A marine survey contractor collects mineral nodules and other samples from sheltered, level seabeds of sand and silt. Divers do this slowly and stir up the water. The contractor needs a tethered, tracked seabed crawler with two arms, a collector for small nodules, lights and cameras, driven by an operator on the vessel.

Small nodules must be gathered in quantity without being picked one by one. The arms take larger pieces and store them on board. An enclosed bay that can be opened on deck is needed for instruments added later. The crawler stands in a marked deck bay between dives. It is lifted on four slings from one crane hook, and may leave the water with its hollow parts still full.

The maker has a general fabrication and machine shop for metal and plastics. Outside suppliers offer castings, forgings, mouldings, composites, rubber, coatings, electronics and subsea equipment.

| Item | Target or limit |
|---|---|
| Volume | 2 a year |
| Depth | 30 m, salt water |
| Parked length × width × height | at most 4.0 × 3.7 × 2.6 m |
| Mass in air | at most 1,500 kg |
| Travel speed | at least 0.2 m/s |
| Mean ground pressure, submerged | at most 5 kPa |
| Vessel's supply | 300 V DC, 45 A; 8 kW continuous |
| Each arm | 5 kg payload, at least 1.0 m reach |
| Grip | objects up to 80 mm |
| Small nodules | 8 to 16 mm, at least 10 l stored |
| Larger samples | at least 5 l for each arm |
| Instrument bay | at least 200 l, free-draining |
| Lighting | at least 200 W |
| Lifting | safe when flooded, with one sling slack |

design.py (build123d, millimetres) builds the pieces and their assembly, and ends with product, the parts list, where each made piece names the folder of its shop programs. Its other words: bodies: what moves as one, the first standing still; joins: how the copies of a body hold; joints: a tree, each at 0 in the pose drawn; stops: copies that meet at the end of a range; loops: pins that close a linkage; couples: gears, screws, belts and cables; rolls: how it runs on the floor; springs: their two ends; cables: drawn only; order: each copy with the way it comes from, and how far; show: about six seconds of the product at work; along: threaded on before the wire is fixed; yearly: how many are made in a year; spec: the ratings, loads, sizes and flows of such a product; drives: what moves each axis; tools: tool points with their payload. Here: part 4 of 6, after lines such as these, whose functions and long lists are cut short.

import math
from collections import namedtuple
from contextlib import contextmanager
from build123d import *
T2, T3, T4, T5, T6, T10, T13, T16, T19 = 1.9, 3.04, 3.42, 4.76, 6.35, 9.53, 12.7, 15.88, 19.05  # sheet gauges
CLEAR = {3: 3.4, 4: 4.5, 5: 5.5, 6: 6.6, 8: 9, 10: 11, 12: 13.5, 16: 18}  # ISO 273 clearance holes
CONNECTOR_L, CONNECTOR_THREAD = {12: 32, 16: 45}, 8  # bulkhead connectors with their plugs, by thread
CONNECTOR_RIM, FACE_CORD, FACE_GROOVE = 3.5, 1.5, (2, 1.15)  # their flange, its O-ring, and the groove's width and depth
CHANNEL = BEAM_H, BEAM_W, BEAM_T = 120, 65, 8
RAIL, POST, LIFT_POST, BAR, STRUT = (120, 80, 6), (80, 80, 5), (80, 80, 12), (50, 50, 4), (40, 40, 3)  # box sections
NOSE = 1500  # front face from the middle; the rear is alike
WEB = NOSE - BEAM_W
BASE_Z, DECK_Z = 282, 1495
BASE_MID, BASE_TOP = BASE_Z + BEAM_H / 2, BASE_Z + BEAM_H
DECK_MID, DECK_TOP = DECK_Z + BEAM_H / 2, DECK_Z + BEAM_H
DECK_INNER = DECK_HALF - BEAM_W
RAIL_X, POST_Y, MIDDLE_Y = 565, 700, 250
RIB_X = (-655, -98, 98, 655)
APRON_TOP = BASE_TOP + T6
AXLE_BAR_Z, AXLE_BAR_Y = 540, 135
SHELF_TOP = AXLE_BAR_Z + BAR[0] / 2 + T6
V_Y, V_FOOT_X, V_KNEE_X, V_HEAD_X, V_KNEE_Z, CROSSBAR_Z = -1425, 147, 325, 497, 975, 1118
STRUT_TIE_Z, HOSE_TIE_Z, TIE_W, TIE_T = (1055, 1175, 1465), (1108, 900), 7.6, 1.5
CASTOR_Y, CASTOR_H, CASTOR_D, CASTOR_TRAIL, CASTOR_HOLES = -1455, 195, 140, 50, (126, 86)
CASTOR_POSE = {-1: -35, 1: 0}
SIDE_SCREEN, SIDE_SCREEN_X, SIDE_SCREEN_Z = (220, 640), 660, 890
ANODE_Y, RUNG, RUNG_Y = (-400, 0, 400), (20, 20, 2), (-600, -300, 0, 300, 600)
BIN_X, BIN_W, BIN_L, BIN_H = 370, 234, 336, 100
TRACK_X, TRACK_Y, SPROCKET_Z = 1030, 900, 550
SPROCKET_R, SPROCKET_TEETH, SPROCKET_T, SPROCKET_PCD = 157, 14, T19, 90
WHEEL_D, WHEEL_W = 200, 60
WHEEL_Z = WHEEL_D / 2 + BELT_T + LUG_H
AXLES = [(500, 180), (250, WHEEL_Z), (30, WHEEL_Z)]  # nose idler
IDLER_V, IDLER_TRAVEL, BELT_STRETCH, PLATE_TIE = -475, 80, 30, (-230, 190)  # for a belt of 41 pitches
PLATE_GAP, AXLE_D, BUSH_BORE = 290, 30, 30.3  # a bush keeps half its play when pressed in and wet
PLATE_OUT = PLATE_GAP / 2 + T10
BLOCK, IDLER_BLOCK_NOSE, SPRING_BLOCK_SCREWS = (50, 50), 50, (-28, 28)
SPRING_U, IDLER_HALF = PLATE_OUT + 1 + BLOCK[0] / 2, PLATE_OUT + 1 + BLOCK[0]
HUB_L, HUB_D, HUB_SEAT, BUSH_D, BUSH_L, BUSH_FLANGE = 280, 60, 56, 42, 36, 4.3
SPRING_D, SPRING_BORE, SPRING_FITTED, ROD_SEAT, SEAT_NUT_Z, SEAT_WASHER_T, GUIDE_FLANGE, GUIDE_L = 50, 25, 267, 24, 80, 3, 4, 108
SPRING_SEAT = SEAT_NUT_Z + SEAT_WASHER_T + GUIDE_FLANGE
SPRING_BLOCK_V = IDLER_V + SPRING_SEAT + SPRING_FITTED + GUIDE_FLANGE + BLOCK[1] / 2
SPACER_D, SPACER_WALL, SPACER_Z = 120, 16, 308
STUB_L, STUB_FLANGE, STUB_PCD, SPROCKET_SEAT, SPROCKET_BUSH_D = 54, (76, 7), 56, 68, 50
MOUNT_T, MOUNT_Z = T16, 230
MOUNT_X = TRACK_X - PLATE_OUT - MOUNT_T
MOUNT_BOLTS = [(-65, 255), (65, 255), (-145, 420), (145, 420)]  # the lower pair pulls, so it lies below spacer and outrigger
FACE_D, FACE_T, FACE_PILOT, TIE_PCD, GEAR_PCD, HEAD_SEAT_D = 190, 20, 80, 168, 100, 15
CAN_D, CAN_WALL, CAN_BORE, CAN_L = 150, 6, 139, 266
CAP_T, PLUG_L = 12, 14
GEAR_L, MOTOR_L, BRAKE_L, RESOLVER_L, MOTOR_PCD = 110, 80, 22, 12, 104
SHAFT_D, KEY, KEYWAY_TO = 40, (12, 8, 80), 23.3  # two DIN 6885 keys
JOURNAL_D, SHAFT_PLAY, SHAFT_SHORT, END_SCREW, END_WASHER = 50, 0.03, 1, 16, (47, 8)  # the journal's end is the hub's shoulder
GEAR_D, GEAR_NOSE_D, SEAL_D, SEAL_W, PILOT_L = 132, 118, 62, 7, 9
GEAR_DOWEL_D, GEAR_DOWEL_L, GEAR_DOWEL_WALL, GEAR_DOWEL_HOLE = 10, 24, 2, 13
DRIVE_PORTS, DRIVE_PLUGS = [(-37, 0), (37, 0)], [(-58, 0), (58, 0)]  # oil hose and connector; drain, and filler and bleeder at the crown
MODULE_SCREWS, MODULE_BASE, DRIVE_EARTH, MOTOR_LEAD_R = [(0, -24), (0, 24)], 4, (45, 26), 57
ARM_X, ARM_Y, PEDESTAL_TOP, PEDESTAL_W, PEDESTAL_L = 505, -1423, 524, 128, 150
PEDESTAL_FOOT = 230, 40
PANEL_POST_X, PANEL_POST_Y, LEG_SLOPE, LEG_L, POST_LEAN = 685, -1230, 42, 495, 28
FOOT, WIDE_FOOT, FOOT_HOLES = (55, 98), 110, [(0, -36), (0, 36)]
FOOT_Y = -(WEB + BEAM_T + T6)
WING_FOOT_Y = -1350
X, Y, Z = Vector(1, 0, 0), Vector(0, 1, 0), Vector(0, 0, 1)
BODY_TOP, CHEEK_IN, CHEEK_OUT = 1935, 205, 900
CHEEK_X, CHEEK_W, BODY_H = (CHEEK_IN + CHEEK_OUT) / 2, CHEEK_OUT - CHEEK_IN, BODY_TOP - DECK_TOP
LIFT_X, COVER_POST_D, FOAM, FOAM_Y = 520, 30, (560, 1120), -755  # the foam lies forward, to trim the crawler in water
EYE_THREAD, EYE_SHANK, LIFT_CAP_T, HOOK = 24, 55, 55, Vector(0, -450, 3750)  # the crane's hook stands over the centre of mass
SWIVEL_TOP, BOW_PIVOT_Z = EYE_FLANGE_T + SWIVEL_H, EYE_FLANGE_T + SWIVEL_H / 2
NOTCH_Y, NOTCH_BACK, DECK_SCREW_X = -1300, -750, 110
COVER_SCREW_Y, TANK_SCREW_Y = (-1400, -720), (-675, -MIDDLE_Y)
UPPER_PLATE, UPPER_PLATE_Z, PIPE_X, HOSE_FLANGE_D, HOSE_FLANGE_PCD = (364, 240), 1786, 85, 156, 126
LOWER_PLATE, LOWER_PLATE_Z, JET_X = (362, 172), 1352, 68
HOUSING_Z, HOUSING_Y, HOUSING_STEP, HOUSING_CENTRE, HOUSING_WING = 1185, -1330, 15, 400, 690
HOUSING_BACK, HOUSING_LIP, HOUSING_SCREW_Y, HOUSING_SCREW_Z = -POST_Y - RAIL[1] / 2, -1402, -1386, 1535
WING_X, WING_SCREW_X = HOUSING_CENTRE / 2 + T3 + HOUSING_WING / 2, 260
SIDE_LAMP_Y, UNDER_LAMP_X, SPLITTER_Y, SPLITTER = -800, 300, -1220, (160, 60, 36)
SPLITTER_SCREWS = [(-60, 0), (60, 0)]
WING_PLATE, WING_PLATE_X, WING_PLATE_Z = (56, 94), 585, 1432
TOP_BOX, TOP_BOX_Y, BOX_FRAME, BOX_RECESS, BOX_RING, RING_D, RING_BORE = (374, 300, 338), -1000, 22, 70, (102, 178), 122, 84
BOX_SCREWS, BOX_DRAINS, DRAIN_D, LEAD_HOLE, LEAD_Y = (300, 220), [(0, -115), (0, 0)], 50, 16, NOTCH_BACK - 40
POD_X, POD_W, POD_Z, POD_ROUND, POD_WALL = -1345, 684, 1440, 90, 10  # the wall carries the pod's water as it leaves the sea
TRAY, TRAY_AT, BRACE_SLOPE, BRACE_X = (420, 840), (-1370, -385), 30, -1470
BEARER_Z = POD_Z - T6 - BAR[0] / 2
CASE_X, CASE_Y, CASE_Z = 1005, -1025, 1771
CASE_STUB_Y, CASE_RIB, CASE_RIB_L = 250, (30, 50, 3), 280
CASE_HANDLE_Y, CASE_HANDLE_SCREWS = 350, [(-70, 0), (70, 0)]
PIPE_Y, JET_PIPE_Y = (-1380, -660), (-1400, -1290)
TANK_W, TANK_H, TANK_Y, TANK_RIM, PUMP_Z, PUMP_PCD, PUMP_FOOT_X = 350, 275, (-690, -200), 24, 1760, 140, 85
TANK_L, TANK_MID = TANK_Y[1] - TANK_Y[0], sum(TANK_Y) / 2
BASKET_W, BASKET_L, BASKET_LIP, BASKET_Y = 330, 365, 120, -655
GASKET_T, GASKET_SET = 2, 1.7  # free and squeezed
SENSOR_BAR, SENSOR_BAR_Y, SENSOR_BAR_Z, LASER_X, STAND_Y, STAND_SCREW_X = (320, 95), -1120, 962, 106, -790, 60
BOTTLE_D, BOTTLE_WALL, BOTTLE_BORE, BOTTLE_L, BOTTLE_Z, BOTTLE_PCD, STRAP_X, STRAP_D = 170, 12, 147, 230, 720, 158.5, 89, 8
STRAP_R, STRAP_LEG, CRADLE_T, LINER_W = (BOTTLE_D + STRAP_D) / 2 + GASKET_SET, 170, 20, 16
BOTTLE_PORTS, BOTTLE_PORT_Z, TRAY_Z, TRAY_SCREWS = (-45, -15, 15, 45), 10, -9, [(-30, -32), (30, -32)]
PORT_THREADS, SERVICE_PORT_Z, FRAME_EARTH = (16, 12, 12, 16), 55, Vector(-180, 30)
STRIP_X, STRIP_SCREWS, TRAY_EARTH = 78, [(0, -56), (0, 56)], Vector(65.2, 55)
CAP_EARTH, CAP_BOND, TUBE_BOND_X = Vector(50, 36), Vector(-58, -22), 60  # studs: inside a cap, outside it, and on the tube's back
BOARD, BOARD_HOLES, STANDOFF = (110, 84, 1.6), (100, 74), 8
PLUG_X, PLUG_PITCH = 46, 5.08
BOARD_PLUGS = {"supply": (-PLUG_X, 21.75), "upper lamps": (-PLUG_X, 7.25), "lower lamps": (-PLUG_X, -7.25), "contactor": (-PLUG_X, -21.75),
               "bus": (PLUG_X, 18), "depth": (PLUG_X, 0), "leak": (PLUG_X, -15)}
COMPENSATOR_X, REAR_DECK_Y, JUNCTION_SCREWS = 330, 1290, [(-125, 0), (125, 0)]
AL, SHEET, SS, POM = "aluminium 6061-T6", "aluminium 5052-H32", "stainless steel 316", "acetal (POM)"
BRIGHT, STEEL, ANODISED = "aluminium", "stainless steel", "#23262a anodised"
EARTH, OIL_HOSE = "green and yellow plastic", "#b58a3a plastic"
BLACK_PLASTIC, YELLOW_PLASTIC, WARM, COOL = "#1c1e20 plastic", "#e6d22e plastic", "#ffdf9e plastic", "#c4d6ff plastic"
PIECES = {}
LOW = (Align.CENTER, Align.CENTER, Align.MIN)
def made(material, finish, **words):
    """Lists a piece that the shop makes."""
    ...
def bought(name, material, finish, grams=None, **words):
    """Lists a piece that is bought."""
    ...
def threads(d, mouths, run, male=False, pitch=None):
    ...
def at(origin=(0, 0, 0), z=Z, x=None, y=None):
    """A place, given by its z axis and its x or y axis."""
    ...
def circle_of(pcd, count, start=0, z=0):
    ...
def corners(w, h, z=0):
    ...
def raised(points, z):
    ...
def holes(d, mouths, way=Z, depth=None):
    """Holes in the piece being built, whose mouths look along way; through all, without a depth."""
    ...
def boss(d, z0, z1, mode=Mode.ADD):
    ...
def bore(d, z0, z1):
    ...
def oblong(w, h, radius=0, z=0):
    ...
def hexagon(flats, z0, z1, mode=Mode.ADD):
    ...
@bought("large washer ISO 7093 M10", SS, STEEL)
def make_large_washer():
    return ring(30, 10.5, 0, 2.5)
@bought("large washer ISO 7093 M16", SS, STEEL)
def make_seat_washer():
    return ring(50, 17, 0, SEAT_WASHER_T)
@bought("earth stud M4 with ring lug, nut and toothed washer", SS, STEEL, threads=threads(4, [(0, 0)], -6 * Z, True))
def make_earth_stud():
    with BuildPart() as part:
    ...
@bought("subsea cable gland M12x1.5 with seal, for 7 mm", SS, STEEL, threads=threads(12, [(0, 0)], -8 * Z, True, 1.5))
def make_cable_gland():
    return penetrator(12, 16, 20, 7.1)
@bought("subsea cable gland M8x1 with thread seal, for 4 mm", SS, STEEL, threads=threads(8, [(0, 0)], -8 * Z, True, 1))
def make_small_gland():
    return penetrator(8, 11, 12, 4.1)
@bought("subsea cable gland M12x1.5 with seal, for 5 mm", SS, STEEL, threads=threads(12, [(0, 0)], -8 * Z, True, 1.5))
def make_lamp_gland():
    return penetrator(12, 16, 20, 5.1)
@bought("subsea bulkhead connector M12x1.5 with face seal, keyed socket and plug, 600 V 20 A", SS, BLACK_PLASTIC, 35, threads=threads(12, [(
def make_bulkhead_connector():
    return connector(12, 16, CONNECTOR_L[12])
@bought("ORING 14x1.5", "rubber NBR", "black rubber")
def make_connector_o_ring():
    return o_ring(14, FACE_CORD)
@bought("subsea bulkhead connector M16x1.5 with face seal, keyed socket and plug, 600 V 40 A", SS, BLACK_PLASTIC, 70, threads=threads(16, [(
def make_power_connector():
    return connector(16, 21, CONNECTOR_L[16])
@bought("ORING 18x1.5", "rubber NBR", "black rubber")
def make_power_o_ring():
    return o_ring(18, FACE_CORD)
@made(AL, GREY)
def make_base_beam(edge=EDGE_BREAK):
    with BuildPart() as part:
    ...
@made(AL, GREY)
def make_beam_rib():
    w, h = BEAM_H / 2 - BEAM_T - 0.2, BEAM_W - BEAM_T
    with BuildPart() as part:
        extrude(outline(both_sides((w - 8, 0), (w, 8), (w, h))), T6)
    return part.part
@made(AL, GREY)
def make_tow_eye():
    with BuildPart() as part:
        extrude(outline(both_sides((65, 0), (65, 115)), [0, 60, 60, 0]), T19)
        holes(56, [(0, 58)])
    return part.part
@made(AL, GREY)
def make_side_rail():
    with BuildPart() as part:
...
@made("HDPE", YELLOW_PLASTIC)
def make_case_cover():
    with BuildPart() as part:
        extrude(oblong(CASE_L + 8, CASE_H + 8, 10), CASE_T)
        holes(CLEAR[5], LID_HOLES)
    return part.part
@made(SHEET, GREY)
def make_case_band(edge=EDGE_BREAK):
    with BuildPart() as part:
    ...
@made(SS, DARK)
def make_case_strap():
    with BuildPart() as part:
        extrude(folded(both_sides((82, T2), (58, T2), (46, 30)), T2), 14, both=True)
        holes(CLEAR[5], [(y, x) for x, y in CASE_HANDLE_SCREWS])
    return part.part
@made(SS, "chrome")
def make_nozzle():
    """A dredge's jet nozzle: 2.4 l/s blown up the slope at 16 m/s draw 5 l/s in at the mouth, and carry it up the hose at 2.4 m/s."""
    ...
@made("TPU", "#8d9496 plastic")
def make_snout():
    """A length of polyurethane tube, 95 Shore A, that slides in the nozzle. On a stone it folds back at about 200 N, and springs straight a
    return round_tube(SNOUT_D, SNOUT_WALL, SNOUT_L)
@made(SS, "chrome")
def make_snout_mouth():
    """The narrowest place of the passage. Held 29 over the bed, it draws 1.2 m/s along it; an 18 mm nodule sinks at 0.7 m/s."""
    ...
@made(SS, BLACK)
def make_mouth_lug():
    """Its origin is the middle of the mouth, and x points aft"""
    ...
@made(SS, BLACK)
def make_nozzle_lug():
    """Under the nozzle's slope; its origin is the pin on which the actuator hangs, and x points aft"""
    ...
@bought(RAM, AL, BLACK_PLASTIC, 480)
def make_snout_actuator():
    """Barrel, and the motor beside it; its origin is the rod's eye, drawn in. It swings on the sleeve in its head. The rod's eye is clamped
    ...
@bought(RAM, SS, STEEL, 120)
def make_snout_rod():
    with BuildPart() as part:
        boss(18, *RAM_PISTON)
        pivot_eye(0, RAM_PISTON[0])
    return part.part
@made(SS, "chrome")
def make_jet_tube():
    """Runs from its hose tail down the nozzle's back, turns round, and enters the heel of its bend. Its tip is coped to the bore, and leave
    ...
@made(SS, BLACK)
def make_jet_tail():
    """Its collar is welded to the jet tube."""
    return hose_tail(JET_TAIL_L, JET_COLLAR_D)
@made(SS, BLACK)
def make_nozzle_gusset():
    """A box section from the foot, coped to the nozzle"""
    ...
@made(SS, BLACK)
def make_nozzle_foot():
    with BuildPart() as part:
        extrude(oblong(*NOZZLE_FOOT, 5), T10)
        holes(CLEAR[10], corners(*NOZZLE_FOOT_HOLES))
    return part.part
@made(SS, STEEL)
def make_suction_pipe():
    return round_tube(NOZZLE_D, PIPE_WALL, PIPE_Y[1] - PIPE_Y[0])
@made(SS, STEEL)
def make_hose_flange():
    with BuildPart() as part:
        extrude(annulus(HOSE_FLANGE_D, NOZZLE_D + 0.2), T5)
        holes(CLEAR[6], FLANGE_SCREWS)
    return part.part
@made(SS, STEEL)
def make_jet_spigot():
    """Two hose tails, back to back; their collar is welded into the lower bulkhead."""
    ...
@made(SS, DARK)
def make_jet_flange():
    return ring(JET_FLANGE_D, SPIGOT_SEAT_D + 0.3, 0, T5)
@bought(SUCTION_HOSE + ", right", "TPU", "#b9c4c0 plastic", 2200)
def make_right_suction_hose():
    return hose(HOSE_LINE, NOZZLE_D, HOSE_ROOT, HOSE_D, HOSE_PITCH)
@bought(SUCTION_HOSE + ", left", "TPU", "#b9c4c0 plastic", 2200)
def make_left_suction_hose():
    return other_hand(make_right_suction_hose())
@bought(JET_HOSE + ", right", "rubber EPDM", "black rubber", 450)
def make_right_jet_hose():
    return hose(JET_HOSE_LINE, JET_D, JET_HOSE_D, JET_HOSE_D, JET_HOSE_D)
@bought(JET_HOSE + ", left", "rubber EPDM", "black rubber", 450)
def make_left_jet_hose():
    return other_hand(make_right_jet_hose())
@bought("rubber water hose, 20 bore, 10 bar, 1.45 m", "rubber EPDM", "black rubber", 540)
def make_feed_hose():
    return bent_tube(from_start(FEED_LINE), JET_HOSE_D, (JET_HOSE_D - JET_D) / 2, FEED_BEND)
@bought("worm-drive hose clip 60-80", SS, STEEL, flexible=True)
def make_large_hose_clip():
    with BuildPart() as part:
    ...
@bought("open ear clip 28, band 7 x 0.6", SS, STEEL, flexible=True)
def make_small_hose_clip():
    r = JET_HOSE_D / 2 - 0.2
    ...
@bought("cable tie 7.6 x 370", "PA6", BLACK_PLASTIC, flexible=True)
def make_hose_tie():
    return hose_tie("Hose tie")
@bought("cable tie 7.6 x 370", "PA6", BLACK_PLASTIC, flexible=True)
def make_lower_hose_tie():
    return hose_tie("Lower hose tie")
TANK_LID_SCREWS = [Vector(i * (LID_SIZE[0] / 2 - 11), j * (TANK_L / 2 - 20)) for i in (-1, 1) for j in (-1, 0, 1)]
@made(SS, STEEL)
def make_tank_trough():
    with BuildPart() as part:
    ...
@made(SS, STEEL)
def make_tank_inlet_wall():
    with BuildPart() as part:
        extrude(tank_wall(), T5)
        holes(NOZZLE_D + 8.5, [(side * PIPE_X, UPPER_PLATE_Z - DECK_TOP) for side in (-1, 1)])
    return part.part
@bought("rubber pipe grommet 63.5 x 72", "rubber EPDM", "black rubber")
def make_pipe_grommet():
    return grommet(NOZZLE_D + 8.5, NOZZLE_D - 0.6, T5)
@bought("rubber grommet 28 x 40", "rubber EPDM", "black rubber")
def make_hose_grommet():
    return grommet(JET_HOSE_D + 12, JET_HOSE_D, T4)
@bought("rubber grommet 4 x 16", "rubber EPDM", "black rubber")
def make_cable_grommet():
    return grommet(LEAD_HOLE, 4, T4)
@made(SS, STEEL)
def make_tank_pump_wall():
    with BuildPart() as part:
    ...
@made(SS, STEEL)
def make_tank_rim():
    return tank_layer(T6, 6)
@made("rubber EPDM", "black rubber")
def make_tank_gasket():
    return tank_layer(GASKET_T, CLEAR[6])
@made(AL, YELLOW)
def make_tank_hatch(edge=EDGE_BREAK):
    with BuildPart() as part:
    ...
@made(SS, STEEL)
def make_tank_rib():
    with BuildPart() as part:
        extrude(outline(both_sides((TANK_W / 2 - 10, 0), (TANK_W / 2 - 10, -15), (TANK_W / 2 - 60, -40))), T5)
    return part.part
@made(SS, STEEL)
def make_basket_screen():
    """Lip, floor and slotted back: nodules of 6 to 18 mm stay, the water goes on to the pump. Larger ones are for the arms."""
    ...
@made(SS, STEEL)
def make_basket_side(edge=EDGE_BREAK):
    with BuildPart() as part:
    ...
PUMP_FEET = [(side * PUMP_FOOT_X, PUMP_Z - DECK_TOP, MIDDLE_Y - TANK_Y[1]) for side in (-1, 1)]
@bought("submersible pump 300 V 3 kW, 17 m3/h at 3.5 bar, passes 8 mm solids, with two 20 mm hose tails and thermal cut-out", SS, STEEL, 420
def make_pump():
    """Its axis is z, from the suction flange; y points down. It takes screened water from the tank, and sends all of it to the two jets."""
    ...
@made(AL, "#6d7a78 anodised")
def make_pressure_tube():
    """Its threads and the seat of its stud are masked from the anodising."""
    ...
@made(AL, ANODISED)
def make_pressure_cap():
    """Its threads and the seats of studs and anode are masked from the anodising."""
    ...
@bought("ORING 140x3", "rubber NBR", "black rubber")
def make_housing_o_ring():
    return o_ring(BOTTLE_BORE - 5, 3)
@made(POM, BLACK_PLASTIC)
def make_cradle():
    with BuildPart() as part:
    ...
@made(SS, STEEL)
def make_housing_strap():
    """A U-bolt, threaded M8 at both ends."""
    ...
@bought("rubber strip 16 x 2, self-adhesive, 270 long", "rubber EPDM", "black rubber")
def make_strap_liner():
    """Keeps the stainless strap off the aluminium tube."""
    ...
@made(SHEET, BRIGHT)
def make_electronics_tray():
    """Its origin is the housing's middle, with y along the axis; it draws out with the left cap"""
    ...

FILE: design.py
MODULE_BAYS, CONVERTER_BAYS = corners(62, 60), [Vector(0, -30), Vector(0, 30)]


@bought("plug-in terminal strip, 16 ways, 600 V 41 A, for 6 mm2, with keyed plugs and fuse holders", "PA6 V0", "#d9822b plastic", 90)
def make_terminal_strip():
    with BuildPart() as part:
        Box(14, 120, 3, align=LOW)
        Box(14, 102, 26, align=LOW)
        holes(CLEAR[4], STRIP_SCREWS)
    return part.part


@bought("hermetic DC contactor 450 V 50 A, coil 24 V 3 W", "PBT-GF30 V0", BLACK_PLASTIC, 130)
def make_contactor():
    return potted_module(40, 44)


@bought("potted DC-DC converter 300 V to 48 V, 1000 W", AL, "#30343a plastic", 250)
def make_arm_converter():
    """One for each arm."""
    return potted_module(117, 20)


@bought("potted DC-DC converter 300 V to 24 V, 400 W", AL, "#30343a plastic", 120)
def make_light_converter():
    return potted_module(56, 20)


@bought("Ethernet switch and video modem with RS-485 port, 24 V 4 W", AL, "#30343a plastic", 80)
def make_tether_modem():
    return potted_module(56, 20)


@bought("heading and attitude sensor 24 V 1 W", AL, "#d9822b plastic", 60)
def make_heading_sensor():
    return potted_module(40, 20)


@bought("depth sensor 10 bar, 4-20 mA, M12x1.5", SS, STEEL, 40, threads=threads(12, [(0, 0)], -8 * Z, True, 1.5))
def make_depth_sensor():
    with BuildPart() as part:
        boss(12, -8, 0)
        hexagon(17, 0, 12)
        bore(5, 9, 12)
    return part.part


@bought("vent and drain plug M12x1.5 with seal", SS, STEEL, threads=threads(12, [(0, 0)], -12 * Z, True, 1.5))
def make_vent_plug():
    with BuildPart() as part:
        boss(12, -12, 0)
        hexagon(17, 0, 6)
    return part.part


@bought("zinc anode on a drain plug M12x1.5 with seal", "zinc", "zinc", threads=threads(12, [(0, 0)], -12 * Z, True, 1.5))
def make_plug_anode():
    """Sits in a bare thread, and protects caps and tube through their bonding leads"""
    with BuildPart() as part:
        boss(12, -12, 0)
        hexagon(24, 0, 20)
    return part.part


@bought("hexagon spacer M3 x 8, male and female", "brass C360", "brass",
        threads=threads(3, [(0, 0)], -3 * Z, True) + threads(3, [(0, 0, STANDOFF)], -7.2 * Z))
def make_board_spacer():
    with BuildPart() as part:
        boss(3, -3, 0)
        hexagon(5.5, 0, STANDOFF)
        bore(3, STANDOFF - 7.2, STANDOFF)
    return part.part


@made("FR4", "#1f6b3a plastic")
def make_controller_board():
    with BuildPart() as part:
        extrude(oblong(BOARD[0], BOARD[1]), BOARD[2])
        holes(3.2, corners(*BOARD_HOLES))
    return part.part


@bought("oil-filled junction box with the power inlet socket for the tether plug, 300 V DC 63 A", POM, BLACK_PLASTIC, 4200)
def make_junction_box():
    with BuildPart() as part:
        extrude(oblong(280, 140, 10), 8)
        extrude(oblong(220, 140, 10), 110)
        with Locations(at((0, 70, 60), Y)):
            Cylinder(30, 70, align=LOW)
        holes(46, [(0, 140, 60)], Y, 30)
        holes(CLEAR[8], JUNCTION_SCREWS)
    return part.part


@bought("moulded subsea distribution block, 12 connector sockets", "PVC", BLACK_PLASTIC, 480)
def make_distribution_block():
    with BuildPart() as part:
        extrude(oblong(SPLITTER[0], SPLITTER[1], 4), SPLITTER[2])
        with Locations(*raised(SPLITTER_SCREWS, SPLITTER[2])):
            CounterBoreHole(CLEAR[6] / 2, 6.5, SPLITTER[2] - 10)
    return part.part


# ================================================================ putting it together
PLACES, BODIES = {}, {"frame": []}
JOINS, JOINTS, STOPS, LOOPS, COUPLES, SPRINGS, DRIVES, TOOLS, CABLES, ORDER, WHEELS, LOADS = ([] for _ in range(12))
BENCH = {"place": Location(), "body": "frame", "steps": ORDER}
SIDES = {-1: "left", 1: "right"}
ENDS = {-1: "front", 1: "rear"}
HERE = Location()


@contextmanager
def working(place=HERE, body=None, steps=None):
    """What follows is placed from this place, and belongs to this body."""
    before = dict(BENCH)
    BENCH.update(place=before["place"] * place, body=body or before["body"], steps=before["steps"] if steps is None else steps)
    yield
    BENCH.update(before)


def spot(point=(0, 0, 0), place=HERE):
    return (BENCH["place"] * place * Pos(Vector(point))).position


def heading(way):
    return spot(way) - spot()


def way_in(moves):
    path = [heading(move) for move in moves]
    return {"path": path} if len(path) > 1 else {"from": path[0].normalized(), "travel": path[0].length}


@contextmanager
def aside(name, *moves, place=HERE, body=None):
    """A group that is built on the bench; the moves lead from its place outward."""
    steps = []
    with working(place, body, steps):
        yield
    BENCH["steps"] += [{"group": name, "steps": steps}, {"put": ["@" + name], **way_in(moves)}]


def put(piece, *places, come=Z * 60, own=False, body=None, **joins):
    """Fits copies of a piece. come leads from the place outward, in one move or a list of them (own: in the copy's axes); it may be "with" the last step, or a word for how it is made in place."""
    names, steps = [], BENCH["steps"]
    for place in places or [HERE]:
        PLACES.setdefault(piece, []).append(BENCH["place"] * place)
        name = f"{piece}-{len(PLACES[piece])}"
        BODIES.setdefault(body or BENCH["body"], []).append(name)
        JOINS.extend([name, other, kind] for kind, others in joins.items() for other in ([others] if isinstance(others, str) else others))
        if isinstance(come, str):
            way = {"in_place": come}
        else:
            with working(place if own else HERE):
                way = way_in(come if isinstance(come, list) else [come])
        if way.get("in_place") == "with" or names and all(steps[-1].get(word) == way.get(word) for word in ("from", "path")):
            steps[-1]["put"].append(name)
        else:
            steps.append({"put": [name], **way})
        names.append(name)
    return names if len(names) > 1 else names[0]

def standard(kind, size, locked=False):
    norm = {"Cap screw": "ISO4762", "Button screw": "ISO7380", "Countersunk screw": "ISO10642", "Lock nut": "ISO7040", "Threaded rod": "ROD", "Dowel pin": "ISO2338"}
    piece = f"{kind} {size}" + " with thread lock" * locked
    PIECES[piece] = {"bought": f"{norm[kind]} {size}", "material": SS, "finish": STEEL}
    return piece


def nuts(d, seats, way=Z, come=None):
    return put(standard("Lock nut", f"M{d}"), *[at(p, way) for p in seats], come=come or way * (3 * d))


def screws(d, length, seats, way=Z, kind="Cap", grip=None, come=None, locked=False):
    """Screws whose heads look along way; with a grip, lock nuts behind it. Those without thread lock are set in jointing paste, against corrosion."""
    names = put(standard(f"{kind} screw", f"M{d}x{length}", locked), *[at(p, way) for p in seats], come=come or way * (length + d))
    if grip:
        nuts(d, [Vector(p) - way * grip for p in seats], -way)
    return names


def flat(centre, x, y, t):
    """The place of a plate whose middle plane passes through a point."""
    return at(Vector(centre) - x.cross(y) * (t / 2), x.cross(y), x)


def lying(origin, y):
    return at(origin, Z.cross(y), Z)


def joint(name, on, moves, point, axis, kind="hinge", span=None, stop=None, **words):
    JOINTS.append({"name": name, "type": kind, "on": on, "moves": moves, "at": spot(point), "axis": heading(axis), **({"range": span} if span else {}), **words})
    if stop:
        STOPS.extend({"joint": name, "at": end, "between": stop} for end in span)


def on(body, *points, place=HERE):
    return [(body, spot(p, place)) for p in points]


def cable(d, *stretches, finish="black rubber"):
    """A cable along straights, with bends of up to six diameters' radius at their corners."""
    line = [corner for stretch in stretches for corner in stretch]
    runs = [b - a for (_, a), (_, b) in zip(line, line[1:])]
    through = [[*line[0], runs[0].normalized()]]
    rooms = [run.length * (0.48 if 0 < k < len(runs) - 1 or d < 9 else 0.95) for k, run in enumerate(runs)]  # a thick cable bends from its plug on
    for (body, p), before, after, *room in zip(line[1:], runs, runs[1:], rooms, rooms[1:]):
        lead = min(6 * d * math.tan(math.radians(before.get_angle(after) / 2)) + 1, *room)
        through += [[body, p + run.normalized() * (sign * lead), run.normalized()] for sign, run in ((-1, before), (1, after))]
    CABLES.append({"d": d, "finish": finish, "through": [*through, [*line[-1], runs[-1].normalized()]]})


def fixed(*points):
    return on("frame", *points)


def fit_port(piece, place):
    """Screws a fitting into a port; a connector's O-ring is stuck in its groove with grease."""
    seal = {"Bulkhead connector": "Connector O-ring", "Power connector": "Power O-ring"}.get(piece)
    with working(place):
        if seal:
            put(seal, Pos(0, 0, FACE_GROOVE[1] / 2), come=Z * 20)
        put(piece, come=Z * 20)


def weld_frame():
    """TIG welded in a jig, and painted afterwards."""
    rails = {-1: put("Side rail", lying((-RAIL_X, 0, BASE_MID), -X))}
    ties = put("Cross tie", *[at((RAIL[1] / 2 - RAIL_X, end * TRACK_Y, BASE_MID), X, Z) for end in ENDS], come=X * 100, weld=rails[-1])
    rails[1] = put("Side rail", lying((RAIL_X, 0, BASE_MID), X), come=X * 100, weld=ties)
    both_rails, posts, beams = list(rails.values()), {}, {}
    for end in ENDS:
        y, face = end * TRACK_Y, end * (WEB + BEAM_T)
        beams[end] = put("Base beam", lying((0, end * WEB, BASE_MID), end * Y), come=Y * 100 * end, weld=both_rails)
        put("Beam rib", *[flat((x, face, BASE_MID), Z, end * Y, T6) for x in RIB_X], come=Y * 100 * end, weld=beams[end])
        put("Tow eye", flat((0, face, BASE_MID), X, end * Y, T19), come=Y * 100 * end, weld=beams[end])
        posts[end] = put("Deck post", *[Pos(side * RAIL_X, end * POST_Y, BASE_TOP) for side in SIDES])
        stanchions = put("Stanchion", *[Pos(side * RAIL_X, y + end * AXLE_BAR_Y, BASE_TOP) for side in SIDES])
        JOINS.extend([a, b, "weld"] for a, b in zip(posts[end] + stanchions, 2 * both_rails))
        bars = [put("Axle bar", lying((0, y + k * end * AXLE_BAR_Y, AXLE_BAR_Z), Y), come=Y * 100 * end, weld=under) for k, under in ((-1, posts[end]), (1, stanchions))]
        for side in SIDES:
            stub = put("Track outrigger", at((side * (RAIL_X + RAIL[1] / 2), y, BASE_MID), side * X, Z), come=X * 100 * side, weld=rails[side])
            put("Track mount", flat((side * (MOUNT_X + MOUNT_T / 2), y, SPROCKET_Z), Y, Z, MOUNT_T), come=X * 100 * side, weld=[stub, *bars])
            put("Motor shield", flat((side * (RAIL_X + 15), y + end * AXLE_BAR_Y, SHELF_TOP - T6), X, Z, T6), weld=bars[1])
        put("Shelf", Pos(0, y, SHELF_TOP - T6), weld=bars)
    apron = put("Apron", Pos(0, -NOSE, BASE_TOP), weld=[beams[-1], *both_rails])
    for side in SIDES:
        brackets = [at((side * (RAIL_X + RAIL[1] / 2), y, BASE_TOP - STRUT[0] / 2), side * X, Z) for y in (PANEL_POST_Y, WING_FOOT_Y)]
        put("Apron bracket", *brackets, come=-60 * Z, weld=[apron, rails[side]])
    put("Cable rung", *[lying((0, y, BASE_TOP + RUNG[0] / 2), Y) for y in RUNG_Y], weld=both_rails)
    put("Rear deck", Pos(0, REAR_DECK_Y, BASE_TOP), weld=both_rails)
    put("Silt screen", at((0, POST_Y - POST[1] / 2, 1010), -Y), come=-100 * Y, weld=posts[1])
    for side, post in zip(SIDES, posts[-1]):
        put("Side screen", at((side * SIDE_SCREEN_X, POST[1] / 2 - POST_Y, SIDE_SCREEN_Z), Y), come=Y * 100, weld=post)
    main = [put("Main cross beam", lying((0, end * POST_Y, DECK_MID), Y), weld=posts[end]) for end in ENDS]
    deck_rails = [put("Deck rail", lying((side * DECK_INNER, 0, DECK_MID), side * X), come=X * 100 * side, weld=main) for side in SIDES]
    middle = put("Middle cross beam", *[lying((0, end * MIDDLE_Y - BEAM_W / 2, DECK_MID), Y) for end in ENDS], come=Z * 150, weld=deck_rails)
    for end, main_beam, middle_beam in zip(ENDS, main, middle):
        for side in SIDES:
            with working(Pos(side * LIFT_X, 0, DECK_TOP)):
                put("Lifting cap", Pos(0, end * POST_Y, BODY_H - T3 - LIFT_CAP_T), weld=put("Lifting post", Pos(0, end * POST_Y), weld=main_beam))
                put("Cover post", Pos(0, end * MIDDLE_Y), weld=middle_beam)
    nose = put("Nose cross beam", lying((0, -WEB, DECK_MID), Y), come=Z * 150, weld=deck_rails)
    struts = []
    for side in SIDES:
        lower, upper = (Vector(side * v.X, 0, v.Z).normalized() for v in (LOWER_STRUT, UPPER_STRUT))
        last = put("Lower strut", at((side * V_FOOT_X, V_Y, APRON_TOP), lower, y=side * Y), weld=apron)
        for z in (V_KNEE_Z - T10, V_KNEE_Z):
            last = put("Strut flange", Pos(side * V_KNEE_X, V_Y, z), weld=last)
        struts.append(put("Upper strut", at((side * (V_HEAD_X - UPPER_STRUT.X), V_Y, V_KNEE_Z + T10), upper, y=side * Y), come=-150 * Y, weld=[last, nose]))
        feet = put("Pedestal foot", *[Pos(side * ARM_X, ARM_Y + end * (PEDESTAL_L + 4 - PEDESTAL_FOOT[1]) / 2, APRON_TOP) for end in ENDS], weld=apron)
        put("Pedestal", Pos(side * ARM_X, ARM_Y, PEDESTAL_TOP), weld=feet)
        leg = put("Castor leg", Pos(side * RAIL_X, CASTOR_Y, CASTOR_H + T10), come=-60 * Z, weld=[beams[-1], rails[side]])
        put("Castor pad", Pos(side * RAIL_X, CASTOR_Y, CASTOR_H), come=-60 * Z, weld=leg)
    put("Crossbar", at((-CROSSBAR_HALF, V_Y, CROSSBAR_Z), X, Z), come=-150 * Y, weld=struts)
    for end in ENDS:
        put("Deck beam", lying((0, end * WEB, DECK_MID), end * Y), come=Y * 100 * end, weld=deck_rails + [nose] * (end < 0))
    bearers = []
    for y, beam in ((-POST_Y, main[0]), (-MIDDLE_Y, middle[0])):
        hangers = put("Pod hanger", *[Pos(x, y, POD_Z - T6) for x in (-735, -860)], come=-60 * Z, weld=beam)
        bearers.append(put("Pod bearer", at((-700, y, BEARER_Z), -X, Z), come=-60 * Z, weld=hangers))
    put("Pod brace", Pos(BRACE_X, -POST_Y, BEARER_Z - BAR[0] / 2) * Rot(0, BRACE_SLOPE, 0) * at(z=X, x=Z), come=-100 * Y, weld=[bearers[0], posts[-1][0]])
    put("Pod tray", Pos(*TRAY_AT, POD_Z - T6), weld=bearers)
    stubs = put("Case stub", *[at((DECK_INNER + BEAM_T, CASE_Y + end * CASE_STUB_Y, DECK_MID), X, Z) for end in ENDS], come=X * 100, weld=deck_rails[1])
    pad = put("Case pad", at((CASE_X - T10, CASE_Y, CASE_Z), X), come=X * 100, weld=stubs)
    for end, stub in zip(ENDS, stubs):
        put("Case rib", Pos(CASE_X - T10 - CASE_RIB[0] / 2, CASE_Y + end * CASE_STUB_Y, DECK_MID + POST[0] / 2), weld=[pad, stub])


def fit_track_drive(tag):
    """Reducer and motor go on the drive face; the can and its cap close over them."""
    sprocket, rotor, end = f"{tag} sprocket", f"{tag} rotor", -FACE_T - CAN_L
    face = put("Drive face")
    with aside(f"{tag} reducer", -150 * Z):
        case = put("Track reducer")
        output = put("Track reducer output", come="with", body=sprocket)
        sun = put("Track reducer input", come="with", body=rotor)
        put("Spring dowel", *[Pos(p - Z * GEAR_DOWEL_L / 2) for p in GEAR_DOWELS], press=[case, face])
    put("Seal washer", *[Pos(p) for p in circle_of(GEAR_PCD, 6, 0, -10)])
    screws(8, 25, circle_of(GEAR_PCD, 6, 0, -9), locked=True)
    for k in (2, 1):
        put("Shaft seal", Pos(0, 0, PILOT_L - k * SEAL_W), come=Z * 130, press=face)
    for side, seat in zip((1, -1), circle_of(SHAFT_D - 2, 2, 0, KEY_Z)):
        put("Drive key", Pos(seat), come=X * 30 * side, body=sprocket)
    stator = put("Track motor stator", come=-60 * Z)
    shaft = put("Track motor rotor", come="with", body=rotor)
    put("Track brake", come="with")
    put("Track resolver", come="with")
    screws(6, 16, circle_of(MOTOR_PCD, 4, 45, GEAR_END - 6), -Z, locked=True)
    put("Can O-ring", Pos(0, 0, -FACE_T - PLUG_L / 2), come=-260 * Z)
    put("Drive can", Pos(0, 0, end + CAN_L / 2), come=-260 * Z)
    put(standard("Threaded rod", "M8x310"), *[Pos(p) for p in circle_of(TIE_PCD, 4, 45, -2)], come=-40 * Z)
    with aside(f"{tag} drive cap", -70 * Z, place=Pos(0, 0, end)):
        put("Drive cap")
        put("Can O-ring", Pos(0, 0, PLUG_L / 2))
        put("Earth stud", Pos(*DRIVE_EARTH, PLUG_L))
        put("Motor driver", Pos(0, 0, PLUG_L))
        screws(4, 10, raised(MODULE_SCREWS, PLUG_L + MODULE_BASE), kind="Button")
        put("Vent plug", *[at(p, -Z) for p in raised(DRIVE_PLUGS, -CAP_T)], come=-30 * Z)
        for piece, port in zip(("Cable gland", "Bulkhead connector"), raised(DRIVE_PORTS, -CAP_T)):
            fit_port(piece, at(port, -Z))
    nuts(8, circle_of(TIE_PCD, 4, 45, end - CAP_T), -Z)
    x, z = DRIVE_PORTS[1][0], end + PLUG_L + 14
    cable(4, fixed((x, 0, end - CAP_T + CONNECTOR_THREAD), (x, 0, z - 6), (28, 0, z + 3)))
    coil = [(X * MOTOR_LEAD_R).rotate(Axis.Z, -45 * k) + Z * (z + (MOTOR_SOCKET_Z - z) * (k - 1) / 6) for k in range(1, 7)]  # a turn of slack: the lead is plugged into the driver with the cap off
    cable(5, fixed((20, -19, z), *coil, (MOTOR_LEAD_R, 28, MOTOR_SOCKET_Z), (MOTOR_LEAD_R, 8, MOTOR_SOCKET_Z)))
    cable(2, fixed(*raised([(28, 12), (DRIVE_EARTH[0], 12), DRIVE_EARTH], end + PLUG_L + 5)), finish=EARTH)
    joint(f"{tag} track", "frame", sprocket, (0, 0, 0), Z * heading(Z).X)
    joint(rotor, "frame", rotor, (0, 0, GEAR_END), Z * heading(Z).X)
    COUPLES.append({"follows": rotor, "drive": f"{tag} track", "ratio": 100, "between": [sun, output], "unit": True})
    DRIVES.append({"joint": f"{tag} track", "by": [stator, shaft], "rated": 350, "peak": 640, "speed": 88, "brake": True})


def fit_wheel_set(name, place, come):
    with aside(name, come, place=place, body=name):
        hub = put("Wheel hub")
        wheels = [put("Road wheel", at(Z * side * (HUB_L / 2 - WHEEL_W), side * Z), come=Z * 80, own=True, press=hub) for side in SIDES]
        put("Wheel bush", *[at(Z * side * HUB_L / 2, side * Z) for side in SIDES], own=True, press=hub)
    return wheels


def build_take_up():
    """The spring is caged between two nuts. The one behind the block sets the belt to 2.1 kN, and draws the idler back to change it; the other sets the spring's length."""
    seat = SPRING_SEAT + SPRING_FITTED
    put("Idler block")
    put(standard("Threaded rod", "M16x440"), at(Z * (IDLER_BLOCK_NOSE - ROD_SEAT), -Z))
    nuts(16, [Z * SEAT_NUT_Z], -Z, Z * 420)
    put("Seat washer", Pos(0, 0, SEAT_NUT_Z), come=Z * 420)
    put("Spring guide", Pos(0, 0, SPRING_SEAT), come=Z * 420)
    spring = put("Recoil spring", Pos(0, 0, SPRING_SEAT), come=Z * 420)
    put("Spring guide", at(Z * seat, -Z), come=Z * 240, body="frame")
    block = put("Spring block", at((PLATE_OUT + BLOCK[0] / 2 - SPRING_U, 0, seat + GUIDE_FLANGE + BLOCK[1] / 2), Y), come=Z * 150, body="frame")
    nut = nuts(16, [Z * (seat + GUIDE_FLANGE + BLOCK[1])], Z, Z * 80)
    SPRINGS.append({"copy": spring, "from": ["frame", spot(Z * seat)], "to": [BENCH["body"], spot(Z * SPRING_SEAT)]})
    return [nut, block]


def fit_track(side, end):
    tag, out, nose = f"{ENDS[end]} {SIDES[side]}", side * X, end * Y
    slide = f"{tag} tensioner"

    def p(u, v=0, z=SPROCKET_Z):
        return out * (TRACK_X + u) + nose * (TRACK_Y + v) + Z * z

    with aside(f"{tag} track unit", out * 360):
        inner = put("Inner track plate", flat(p(T10 / 2 - PLATE_OUT), nose, Z, T10))
        put("Track spacer", at(p(-PLATE_GAP / 2, 0, SPACER_Z), out, nose), come=out * 60, weld=inner)
        with aside(f"{tag} drive", out * -120, place=at(p(-PLATE_OUT), out, Z)):
            fit_track_drive(tag)
        screws(10, 25, [p(-PLATE_GAP / 2, q.X, SPROCKET_Z + q.Y) for q in circle_of(TIE_PCD, 4)], out, locked=True)
        with aside(f"{tag} sprocket", out * 100, place=at(p(0), out, Z), body=f"{tag} sprocket"):
            hub = put("Sprocket hub")
            sprockets = put("Sprocket", *[at(Z * k * HUB_FACE, k * Z) for k in SIDES], come=Z * 80, own=True)
            put("End washer", Pos(0, 0, KEYWAY_L - HUB_L / 2), come=Z * 220)
            put("Sprocket bush", Pos(0, 0, HUB_L / 2), press=hub)
            for k in SIDES:
                screws(10, 40, circle_of(SPROCKET_PCD, 4, 45, k * (HUB_FACE + SPROCKET_T)), k * Z, locked=True)
        with working(body=f"{tag} sprocket"):
            screws(END_SCREW, 35, [p(KEYWAY_L - HUB_L / 2 + END_WASHER[1])], out, come=out * 240, locked=True)  # 80 N m
        ties = [*AXLES, PLATE_TIE]
        put("Wheel axle", *[at(p(-PLATE_GAP / 2, *tie), out) for tie in ties], come=out * 60)
        idler_axle = put("Idler axle", at(p(0, IDLER_V, WHEEL_Z), out), come=out * 60, body=slide)
        wheels = []
        for name, axle in zip(("nose idler", "first road wheel", "second road wheel", "tail idler"), [*AXLES, (IDLER_V, WHEEL_Z)]):
            wheels.append((f"{tag} {name}", fit_wheel_set(f"{tag} {name}", at(p(0, *axle), out), out * 320)))
            joint(f"{tag} {name}", slide if axle[0] == IDLER_V else "frame", f"{tag} {name}", p(0, *axle), X)
        screws(12, 30, [p(-PLATE_OUT, *tie) for tie in ties], -out, locked=True)
        put("Outer track plate", flat(p(PLATE_OUT - T10 / 2), nose, Z, T10), come=out * 60)
        put("Stub axle", at(p(PLATE_OUT), out), come=out * 80)
        screws(12, 30, [p(PLATE_OUT, *tie) for tie in ties], out, locked=True)
        screws(8, 25, [p(PLATE_OUT, q.X, SPACER_Z + q.Y) for q in circle_of(SPACER_D - SPACER_WALL, 6)], out, locked=True)
        screws(8, 16, [p(PLATE_OUT + STUB_FLANGE[1], q.X, SPROCKET_Z + q.Y) for q in circle_of(STUB_PCD, 4, 45)], out, locked=True)
        for k, face in ((-1, "inner"), (1, "outer")):
            with aside(f"{tag} {face} take-up", out * 60 * k, place=at(p(k * SPRING_U, IDLER_V, WHEEL_Z), nose, k * out), body=slide):
                caged = build_take_up()
            screws(12, 30, [p(k * PLATE_GAP / 2, SPRING_BLOCK_V, WHEEL_Z + z) for z in SPRING_BLOCK_SCREWS], -k * out, locked=True)
            with working(body=slide):
                screws(8, 25, [p(k * SPRING_U, IDLER_V, WHEEL_Z + BLOCK[1] / 2)], locked=True)
    screws(12, 45, [p(-PLATE_OUT - MOUNT_T, *bolt) for bolt in MOUNT_BOLTS], -out, come=[out * -100, -450 * Z])
    nuts(12, [p(-PLATE_GAP / 2, *bolt) for bolt in MOUNT_BOLTS], out, out * 360)
    belt = put("Track belt", flat(p(0), nose, Z, 0), come="wound")  # it is endless, and levered on from outside with the idler drawn back
    span = [BELT_STRETCH - IDLER_TRAVEL, 0]  # with a new belt; as it stretches, both nuts are moved on, and the spring guides end the recoil
    joint(slide, "frame", slide, p(0, IDLER_V, WHEEL_Z), -nose, "slide", span)
    STOPS.extend({"joint": slide, "at": limit, "between": pair} for limit, pair in zip(span, ([idler_axle, inner], caged)))
    COUPLES.extend({"follows": name, "drive": f"{tag} track", "between": [pair[k % 2], sprockets[k % 2]], "belt": belt} for k, (name, pair) in enumerate(wheels))


def fit_castor(side):
    fork, wheel = f"{SIDES[side]} castor swivel", f"{SIDES[side]} castor wheel"
    with working(Pos(side * RAIL_X, CASTOR_Y)):
        put("Castor plate", come=-250 * Y)
        with working(Rot(0, 0, CASTOR_POSE[side])):
            centre = (0, -CASTOR_TRAIL, CASTOR_D / 2)
            put("Castor fork", come="with", body=fork)
            WHEELS.append([wheel, put("Castor wheel", at(centre, X), come="with", body=wheel)])
            joint(fork, "frame", fork, Z * (CASTOR_H - 25), Z)
            joint(wheel, fork, wheel, centre, X)
        screws(10, 30, corners(*CASTOR_HOLES, CASTOR_H - 6), -Z, grip=6 + T10)


def wire_board():
    """A pair of wires from each plug to the terminal strip beside it."""
    top = TRAY_Z + STANDOFF + BOARD[2]
    for name, (x, y) in BOARD_PLUGS.items():
        strip = math.copysign(STRIP_X - 7, x)
        for pole, colour in ((-1, "red rubber"), (1, "black rubber")):
            lane = y + pole * PLUG_PITCH * (1 if name == "bus" else 0.5)
            cable(3 if x < 0 else 1.6, fixed((x, lane, top), (x, lane, top + 14), (strip, lane, top + 14)), finish=colour)


def cap_place(side):
    return at(X * side * BOTTLE_L / 2, -side * X, y=Z)


def fit_pressure_cap(end, side):
    """On the power housing the lower left port takes the oil hose, and the upper right one the pump's feed.
    The tails of the right cap's connectors have a loop, so that it comes 180 mm off and a hand reaches their plugs on the terminal strip."""
    ports = [({12: "Bulkhead connector", 16: "Power connector"}[d], x, BOTTLE_PORT_Z) for x, d in zip(BOTTLE_PORTS, PORT_THREADS)]
    ports += [("Cable gland" if (end, side) == (1, -1) else "Plug anode", 0, -SERVICE_PORT_Z), ("Bulkhead connector" if end == side == 1 else "Vent plug", 0, SERVICE_PORT_Z)]
    if end == side == -1:
        ports[2] = ("Depth sensor", *ports[2][1:])
    strip, top = BOTTLE_L / 2 - STRIP_X, TRAY_Z + 26
    with aside(f"{ENDS[end]} {SIDES[side]} housing cap", X * 60 * side, place=cap_place(side)):
        put("Pressure cap")
        put("Housing O-ring", Pos(0, 0, PLUG_L / 2))
        for piece, x, y in ports:
            fit_port(piece, at((x, y, -CAP_T), -Z))
            if piece.endswith(("connector", "sensor")):
                lane = 0.7 * x
                loop = [(x, y, 20)] * (y == BOTTLE_PORT_Z) + [(lane, 57, 20), (lane, 59, 100), (lane, 39, 100), (lane, 39, strip), (lane, top, strip)]
                cable(3, fixed((x, y, CONNECTOR_THREAD - CAP_T), *(loop if side > 0 else [(x, y, strip - 7)])))
        put("Earth stud", Pos(CAP_EARTH + Z * PLUG_L))
        lane = CAP_EARTH.X - 8
        loop = [(lane, 53, 60), (lane, 53, 100), (lane, 39, 100)] * (side > 0)
        cable(2, fixed(CAP_EARTH + Z * (PLUG_L + 7), *loop, (lane, 39, strip), (lane, top, strip)), finish=EARTH)


def fit_pressure_housing(end):
    """The control housing lies in front, and holds air. The power housing behind is filled with oil, which carries its 135 W of heat to the wall."""
    with working(Pos(0, end * TRACK_Y, BOTTLE_Z)):
        put("Cradle", *[flat(X * side * STRAP_X, Y, Z, CRADLE_T) for side in SIDES])
        with aside(f"{ENDS[end]} pressure housing", Z * 200):
            put("Electronics tray", at(y=X))
            fit_pressure_cap(end, -1)
            with working(cap_place(-1)):
                screws(4, 12, raised(TRAY_SCREWS, PLUG_L + T5), kind="Button")
            if end < 0:
                modules = [("Tether modem", MODULE_BAYS[0], -1), ("Heading sensor", MODULE_BAYS[1], -1)]
            else:
                modules = [("Motor driver", MODULE_BAYS[0], 1), ("Light converter", MODULE_BAYS[2], 1), ("Contactor", MODULE_BAYS[3], 1), *(("Arm converter", bay, -1) for bay in CONVERTER_BAYS)]
            for module, bay, face in modules:
                with working(at(bay + Z * (TRAY_Z - T5 * (face < 0)), face * Z)):
                    put(module)
                    screws(4, 8, raised(MODULE_SCREWS, MODULE_BASE), kind="Button")
                for lead, colour in ((-8, "red rubber"), (8, "black rubber")):
                    x, y = math.copysign(1, bay.X), bay.Y + lead
                    if face > 0:
                        cable(3, fixed((bay.X + x * (20 if module == "Contactor" else 28), y, TRAY_Z + 12), (x * (STRIP_X - 7), y, TRAY_Z + 12)), finish=colour)
                    else:
                        x, y, z = bay.X + lead, math.copysign(1, bay.Y), 8 + lead / 2
                        cable(3 if end > 0 else 2, fixed((x, y * 49, -23), (x, y * 66, -23), (x, y * 66, z), (end * 55, y * 66, z), (end * (STRIP_X - 7), y * 48, z)), finish=colour)
            for side in SIDES:
                with working(Pos(side * STRIP_X, 0, TRAY_Z)):
                    put("Terminal strip")
                    screws(4, 8, raised(STRIP_SCREWS, 3), kind="Button")
                stud = Vector(side * TRAY_EARTH.X, TRAY_EARTH.Y, TRAY_Z)
                put("Earth stud", Pos(stud))
                cable(2, fixed((side * (STRIP_X - 7), 46, TRAY_Z + 20), stud + Z * 20, stud + Z * 7), finish=EARTH)
            if end < 0:
                put("Board spacer", *[Pos(p) for p in corners(*BOARD_HOLES, TRAY_Z)])
                put("Controller board", Pos(0, 0, TRAY_Z + STANDOFF))
                screws(3, 8, corners(*BOARD_HOLES, TRAY_Z + STANDOFF + BOARD[2]))
                wire_board()
                cable(2, fixed((STRIP_X + 7, 0, 4), (STRIP_X + 20, 0, 4), (STRIP_X + 20, 0, BOTTLE_WALL + 1 - BOTTLE_D / 2)))  # leak probe: a twin lead with bare ends
            with working(cap_place(-1)):
                tube = put("Pressure tube", Pos(0, 0, BOTTLE_L / 2), come=Z * (BOTTLE_L + 20))
            fit_pressure_cap(end, 1)
            for side in SIDES:
                with working(cap_place(side)):
                    screws(5, 25, circle_of(BOTTLE_PCD, 4, 45, -CAP_T), -Z)
            with working(cap_place(1)):  # the tube's bond to the right cap; both studs are sealed over with mastic
                seat = Vector(-BOTTLE_D / 2, 0, BOTTLE_L / 2 - TUBE_BOND_X)
                put("Earth stud", at(CAP_BOND - Z * CAP_T, -Z), at(seat, -X), own=True)
                over, face = -STRAP_R - STRAP_D, -CAP_T - 5
                cable(2, fixed(CAP_BOND + Z * face, (over, CAP_BOND.Y, face), (over, 0, seat.Z - 16), seat - X * 5), finish=EARTH)
            put("Strap liner", *[Pos(side * STRAP_X, 0) for side in SIDES], come=Z * 100, glue=tube)
        put("Housing strap", *[Pos(side * STRAP_X, 0) for side in SIDES], come=Z * 270)
        nuts(8, corners(2 * STRAP_X, 2 * STRAP_R, SHELF_TOP - T6 - BOTTLE_Z), -Z)


def fit_flood_lamp(seat, way, wall):
    put("Flood lamp", at(seat, way), come=way * 20)
    put("Flood lens", at(seat, way), come="with")
    screws(8, 14, [Vector(seat) - way * wall], -way, come=-70 * way)


def fit_distribution_block(z, way, screw, grip=None):
    with working(at((0, SPLITTER_Y, z), way)):
        put("Distribution block")
        screws(6, screw, raised(SPLITTER_SCREWS, 10), grip=grip)


def fit_sample_bin(side):
    with working(Pos(side * BIN_X, -TRACK_Y, AXLE_BAR_Z + BAR[0] / 2)):
        with aside(f"{SIDES[side]} sample bin", Z * 150, -150 * Y, Z * 1100):
            trough = put("Bin trough")
            for k in SIDES:
                put("Bin side", flat(X * k * (BIN_W + T3) / 2, Y, Z, T3), come=X * 60 * k, weld=trough)
        screws(8, 65, [(0, end * AXLE_BAR_Y, T3) for end in ENDS], grip=T3 + BAR[0])


def fit_chassis_equipment():
    for side in SIDES:
        seats = [Vector(side * (RAIL_X + RAIL[1] / 2), y, BASE_MID) for y in ANODE_Y]
        put("Anode", *[at(p, side * X) for p in seats], own=True)
        screws(6, 16, [p + X * 8 * side for p in seats], side * X)
        put("Oil compensator", Pos(side * COMPENSATOR_X, REAR_DECK_Y, APRON_TOP))
        screws(10, 20, [(side * COMPENSATOR_X, REAR_DECK_Y + y, BASE_TOP) for y in (-40, 40)], -Z)
        fit_flood_lamp((side * UNDER_LAMP_X, AXLE_BAR_Y - TRACK_Y, AXLE_BAR_Z - BAR[0] / 2), -Z, BAR[2])
    with working(Pos(0, REAR_DECK_Y, APRON_TOP)):
        put("Junction box")
        screws(8, 25, raised(JUNCTION_SCREWS, 8), grip=8 + T6)
        put("Earth stud", Pos(FRAME_EARTH))  # sealed over with mastic
        cable(3, fixed((-110, FRAME_EARTH.Y, 20), FRAME_EARTH + (20, 0, 20), FRAME_EARTH + Z * 5), finish=EARTH)
    fit_distribution_block(APRON_TOP, Z, 16)
    for k, side in enumerate(SIDES):
        slope = Vector(side * UPPER_STRUT.X / UPPER_STRUT.Z, 0, 1)
        put("Strut tie", *[at(Vector(side * V_HEAD_X, V_Y, DECK_Z) + slope * (z - DECK_Z), slope.normalized(), y=Y) for z in STRUT_TIE_Z], come="tied", tie=f"Upper strut-{k + 1}")
        fit_sample_bin(side)
    fit_flood_lamp((0, V_Y - STRUT[0] / 2, CROSSBAR_Z), -Y, STRUT[2])
    with aside("sensor head", Z * 150):
        put("Sensor stand", Pos(0, STAND_Y, SHELF_TOP))
        with working(at((0, SENSOR_BAR_Y, SENSOR_BAR_Z), -Y)):
            put("Sensor bar")
            screws(8, 20, [(side * STAND_SCREW_X, 0, -T5) for side in SIDES], -Z)
            put("Pilot camera", Pos(0, 0, T19))
            put("Scaling laser", *[Pos(side * LASER_X, 0, T19) for side in SIDES])
    screws(6, 12, [(side * STAND_SCREW_X, AXLE_BAR_Y - TRACK_Y, SHELF_TOP + T5) for side in SIDES], kind="Button")

def fit_lower_housing():
    with aside("lower housing", -70 * Z, X * 2000, place=Pos(0, HOUSING_BACK, HOUSING_Z)):
        centre = put("Housing centre")
        for side in SIDES:
            web = put("Housing web", flat(X * side * (HOUSING_CENTRE + T3) / 2, Y, Z, T3), come=X * 60 * side, weld=centre)
            wing = put("Housing wing", Pos(side * WING_X, 0), come=X * 60 * side, weld=web)
            put("Housing end", flat(X * side * (WING_X + (HOUSING_WING + T3) / 2), Y, Z, T3), come=X * 60 * side, weld=wing)
            put("Wing plate", at((side * WING_PLATE_X, HOUSING_Y - HOUSING_BACK, WING_PLATE_Z - HOUSING_Z), -Y), own=True, glue=wing)
        put("Hose grommet", *[at((side * JET_X, 0, LOWER_PLATE_Z - HOUSING_Z), Y) for side in SIDES], own=True, press=centre)
        put("Cable grommet", at(Y * (LEAD_Y - HOUSING_BACK), -Z), own=True, press=centre)
    screws(6, 12, [(x, HOUSING_SCREW_Y, DECK_Z - T3) for x in HOUSING_SCREW_X], -Z, "Button")
    screws(6, 12, [(x, HOUSING_BACK - T3, HOUSING_SCREW_Z) for x in HOUSING_SCREW_X], -Y, "Button")
    with working(at((0, HOUSING_Y - HOUSING_STEP, LOWER_PLATE_Z), -Y)):
        with aside("lower bulkhead", Z * 90):
            plate = put("Lower bulkhead")
            for side in SIDES:
                spigot = put("Jet spigot", Pos(side * JET_X, 0, HOUSING_Y - HOUSING_STEP - JET_PIPE_Y[1]), come=Z * 90, weld=plate)
                put("Jet flange", Pos(side * JET_X, 0, T6), weld=[plate, spigot])
        screws(8, 20, raised(LOWER_SCREWS, T6), kind="Button", grip=T6 + T4)
    for side in SIDES:
        fit_flood_lamp((side * (WING_X + WING_SCREW_X), SIDE_LAMP_Y, HOUSING_Z), -Z, T3)
    fit_distribution_block(HOUSING_Z, -Z, 25, 10 + T4)


def fit_centre_cover():
    with aside("centre cover", Z * 350, place=Pos(0, TOP_BOX_Y, BODY_TOP)):
        put("Cable grommet", Pos(0, LEAD_Y - TOP_BOX_Y), press=put("Centre cover", Pos(0, 0, -BODY_H)))
        _, depth, height = TOP_BOX
        with aside("top box", Z * 60):
            floor = put("Box plate")
            with working(Pos(0, -depth / 2, T6 + height / 2)):
                eye = Vector(BOX_RING[0], 0, BOX_RING[1] - height / 2)
                wall = put("Box wall", at(z=Y, x=Z), weld=floor)
                partition = put("Box partition", at(Y * BOX_RECESS, -Y), come=-100 * Y, weld=[floor, wall])
                put("Box ring", at(eye + Y * (BOX_RECESS - T3), -Y), come=-100 * Y, weld=partition)
                rim = put("Box frame", at(z=-Y), come=-60 * Y, weld=[floor, wall])
                put("Box plate", Pos(0, depth / 2, height / 2), weld=[wall, rim])
                put("Pilot camera", at(eye + Y * (depth - T3), -Y), come=-Y * (depth + 40))
                nuts(8, [eye + Y * depth], Y)
        screws(6, 12, corners(*BOX_SCREWS, -T4), -Z, "Button")
    screws(6, 12, [(side * DECK_SCREW_X, y, DECK_TOP + T4) for side in SIDES for y in COVER_SCREW_Y], kind="Button")


def fit_collector():
    with working(Pos(0, TANK_MID, DECK_TOP)):
        with aside("tank", Z * 100):
            trough = put("Tank trough", at(x=Y))
            walls = [put(wall, flat(Y * end * (TANK_L - T5) / 2, X, Z, T5), come=Y * 60 * end, weld=trough) for wall, end in (("Tank inlet wall", -1), ("Tank pump wall", 1))]
            put("Tank rib", flat((0, 0, 0), X, Z, T5), come=-60 * Z, weld=trough)
            put("Tank rim", Pos(0, 0, TANK_H), weld=[trough, *walls])
            put("Pipe grommet", *[at((side * PIPE_X, -TANK_L / 2, UPPER_PLATE_Z - DECK_TOP), -Y) for side in SIDES], own=True, press=walls[0])
    screws(6, 12, [(side * DECK_SCREW_X, y, DECK_TOP + T3) for side in SIDES for y in TANK_SCREW_Y], kind="Button")
    with working(at((0, TANK_Y[1], PUMP_Z), Y, y=-Z)):
        pump = put("Pump")
        screws(8, 16, circle_of(PUMP_PCD, 4, 45, -T5), -Z)
        screws(8, 16, [Vector(p) - Y * 8 for p in PUMP_FEET], -Y)
    for side in SIDES:
        fit_feed_hose(side, pump)
    with aside("basket", Z * 320, place=Pos(0, BASKET_Y, DECK_TOP + T3)):
        screen = put("Basket screen", rests=trough)
        for side in SIDES:
            put("Basket side", flat(X * side * (BASKET_W + T2) / 2, Y, Z, T2), come=X * 60 * side, weld=screen)
    with working(Pos(0, TANK_MID, DECK_TOP + TANK_H + T6)):
        put("Tank gasket")
        with aside("hatch", Z * 60, place=Pos(0, 0, GASKET_SET)):
            put("Tank hatch")
            put("Case strap", at(Z * T5, y=X))
            screws(5, 12, raised(CASE_HANDLE_SCREWS, T5 + T2), kind="Button")
        screws(6, 16, raised(TANK_LID_SCREWS, GASKET_SET + T5))
    with working(at((0, NOTCH_Y, UPPER_PLATE_Z), -Y)):
        put("Upper bulkhead")
        screws(8, 25, raised(UPPER_SCREWS, T10))
        nuts(8, raised(UPPER_SCREWS, -T4), -Z, [-30 * Z, -420 * X])
        for side in SIDES:
            with working(Pos(side * PIPE_X, 0)):
                with aside(f"{SIDES[side]} suction pipe", Z * 700):
                    pipe = put("Suction pipe", Pos(0, 0, NOTCH_Y - PIPE_Y[1]))
                    put("Hose flange", Pos(0, 0, T10), come=Z * 100, weld=pipe)
                screws(6, 12, raised(FLANGE_SCREWS, T10 + T5), kind="Button")


def fit_lifting_eye(tag, seat, newtons):
    """A hoist ring, with its bow toward the hook, as its sling holds it."""
    swivel, bow, pivot = f"{tag} lifting swivel", f"{tag} lifting bow", seat + Z * BOW_PIVOT_Z
    sling = (HOOK - spot(pivot)).normalized()
    pins = Z.cross(sling).normalized()
    put("Lifting eye bolt", Pos(seat), come=Z * (EYE_SHANK + EYE_THREAD))
    put("Lifting eye swivel", at(seat, y=pins), come="with", body=swivel)
    eye = put("Lifting eye", at(pivot, sling, y=pins), come="with", body=bow)
    joint(swivel, "frame", swivel, pivot, Z)
    joint(bow, swivel, bow, pivot, pins, slack=True)
    LOADS.append({"on": eye, "newtons": newtons, "way": sling})


def fit_upper_body(side, end):
    """A lifting eye and a screw hold each cover on its posts; the front covers hold the foam down."""
    eye, screw = (Vector(side * LIFT_X, end * y) for y in (POST_Y, MIDDLE_Y))
    if end < 0:
        put("Buoyancy block", Pos(side * LIFT_X, FOAM_Y, DECK_TOP), come=Z * 350)
    moves = [Y * 60] * (end < 0) + [Z * 350]  # the front quarters slide in under the guard
    with aside(f"{ENDS[end]} {SIDES[side]} body quarter", *moves, place=at((side * CHEEK_X, 0, DECK_TOP), y=end * Y)):
        skin = put("Body skin")
        for k in SIDES:
            put("Body side", flat(X * k * (CHEEK_W - T3) / 2, Y, Z, T3), come=X * 60 * k, weld=skin)
    with working(Pos(0, 0, BODY_TOP)):
        fit_lifting_eye(f"{ENDS[end]} {SIDES[side]}", eye, 20000 if end < 0 else 8000)  # twice its share, with the pods full
        put("Large washer", Pos(screw))
        screws(10, 20, [screw + Z * 2.5])


def start_of(tube, side=1):
    x, y, z = tube[0][0]
    return Pos(side * x, y, z)


def web_foot(x, z):
    return at((x, FOOT_Y + T6, z), -Y)


def bolt_feet(feet, under, reach=40, nut_way=None):
    for foot in feet:
        with working(foot):
            screws(8, 5 * math.ceil((T6 + under + 10) / 5), raised(FOOT_HOLES, T6), come=Z * reach)
            nuts(8, raised(FOOT_HOLES, -under), -Z, nut_way)
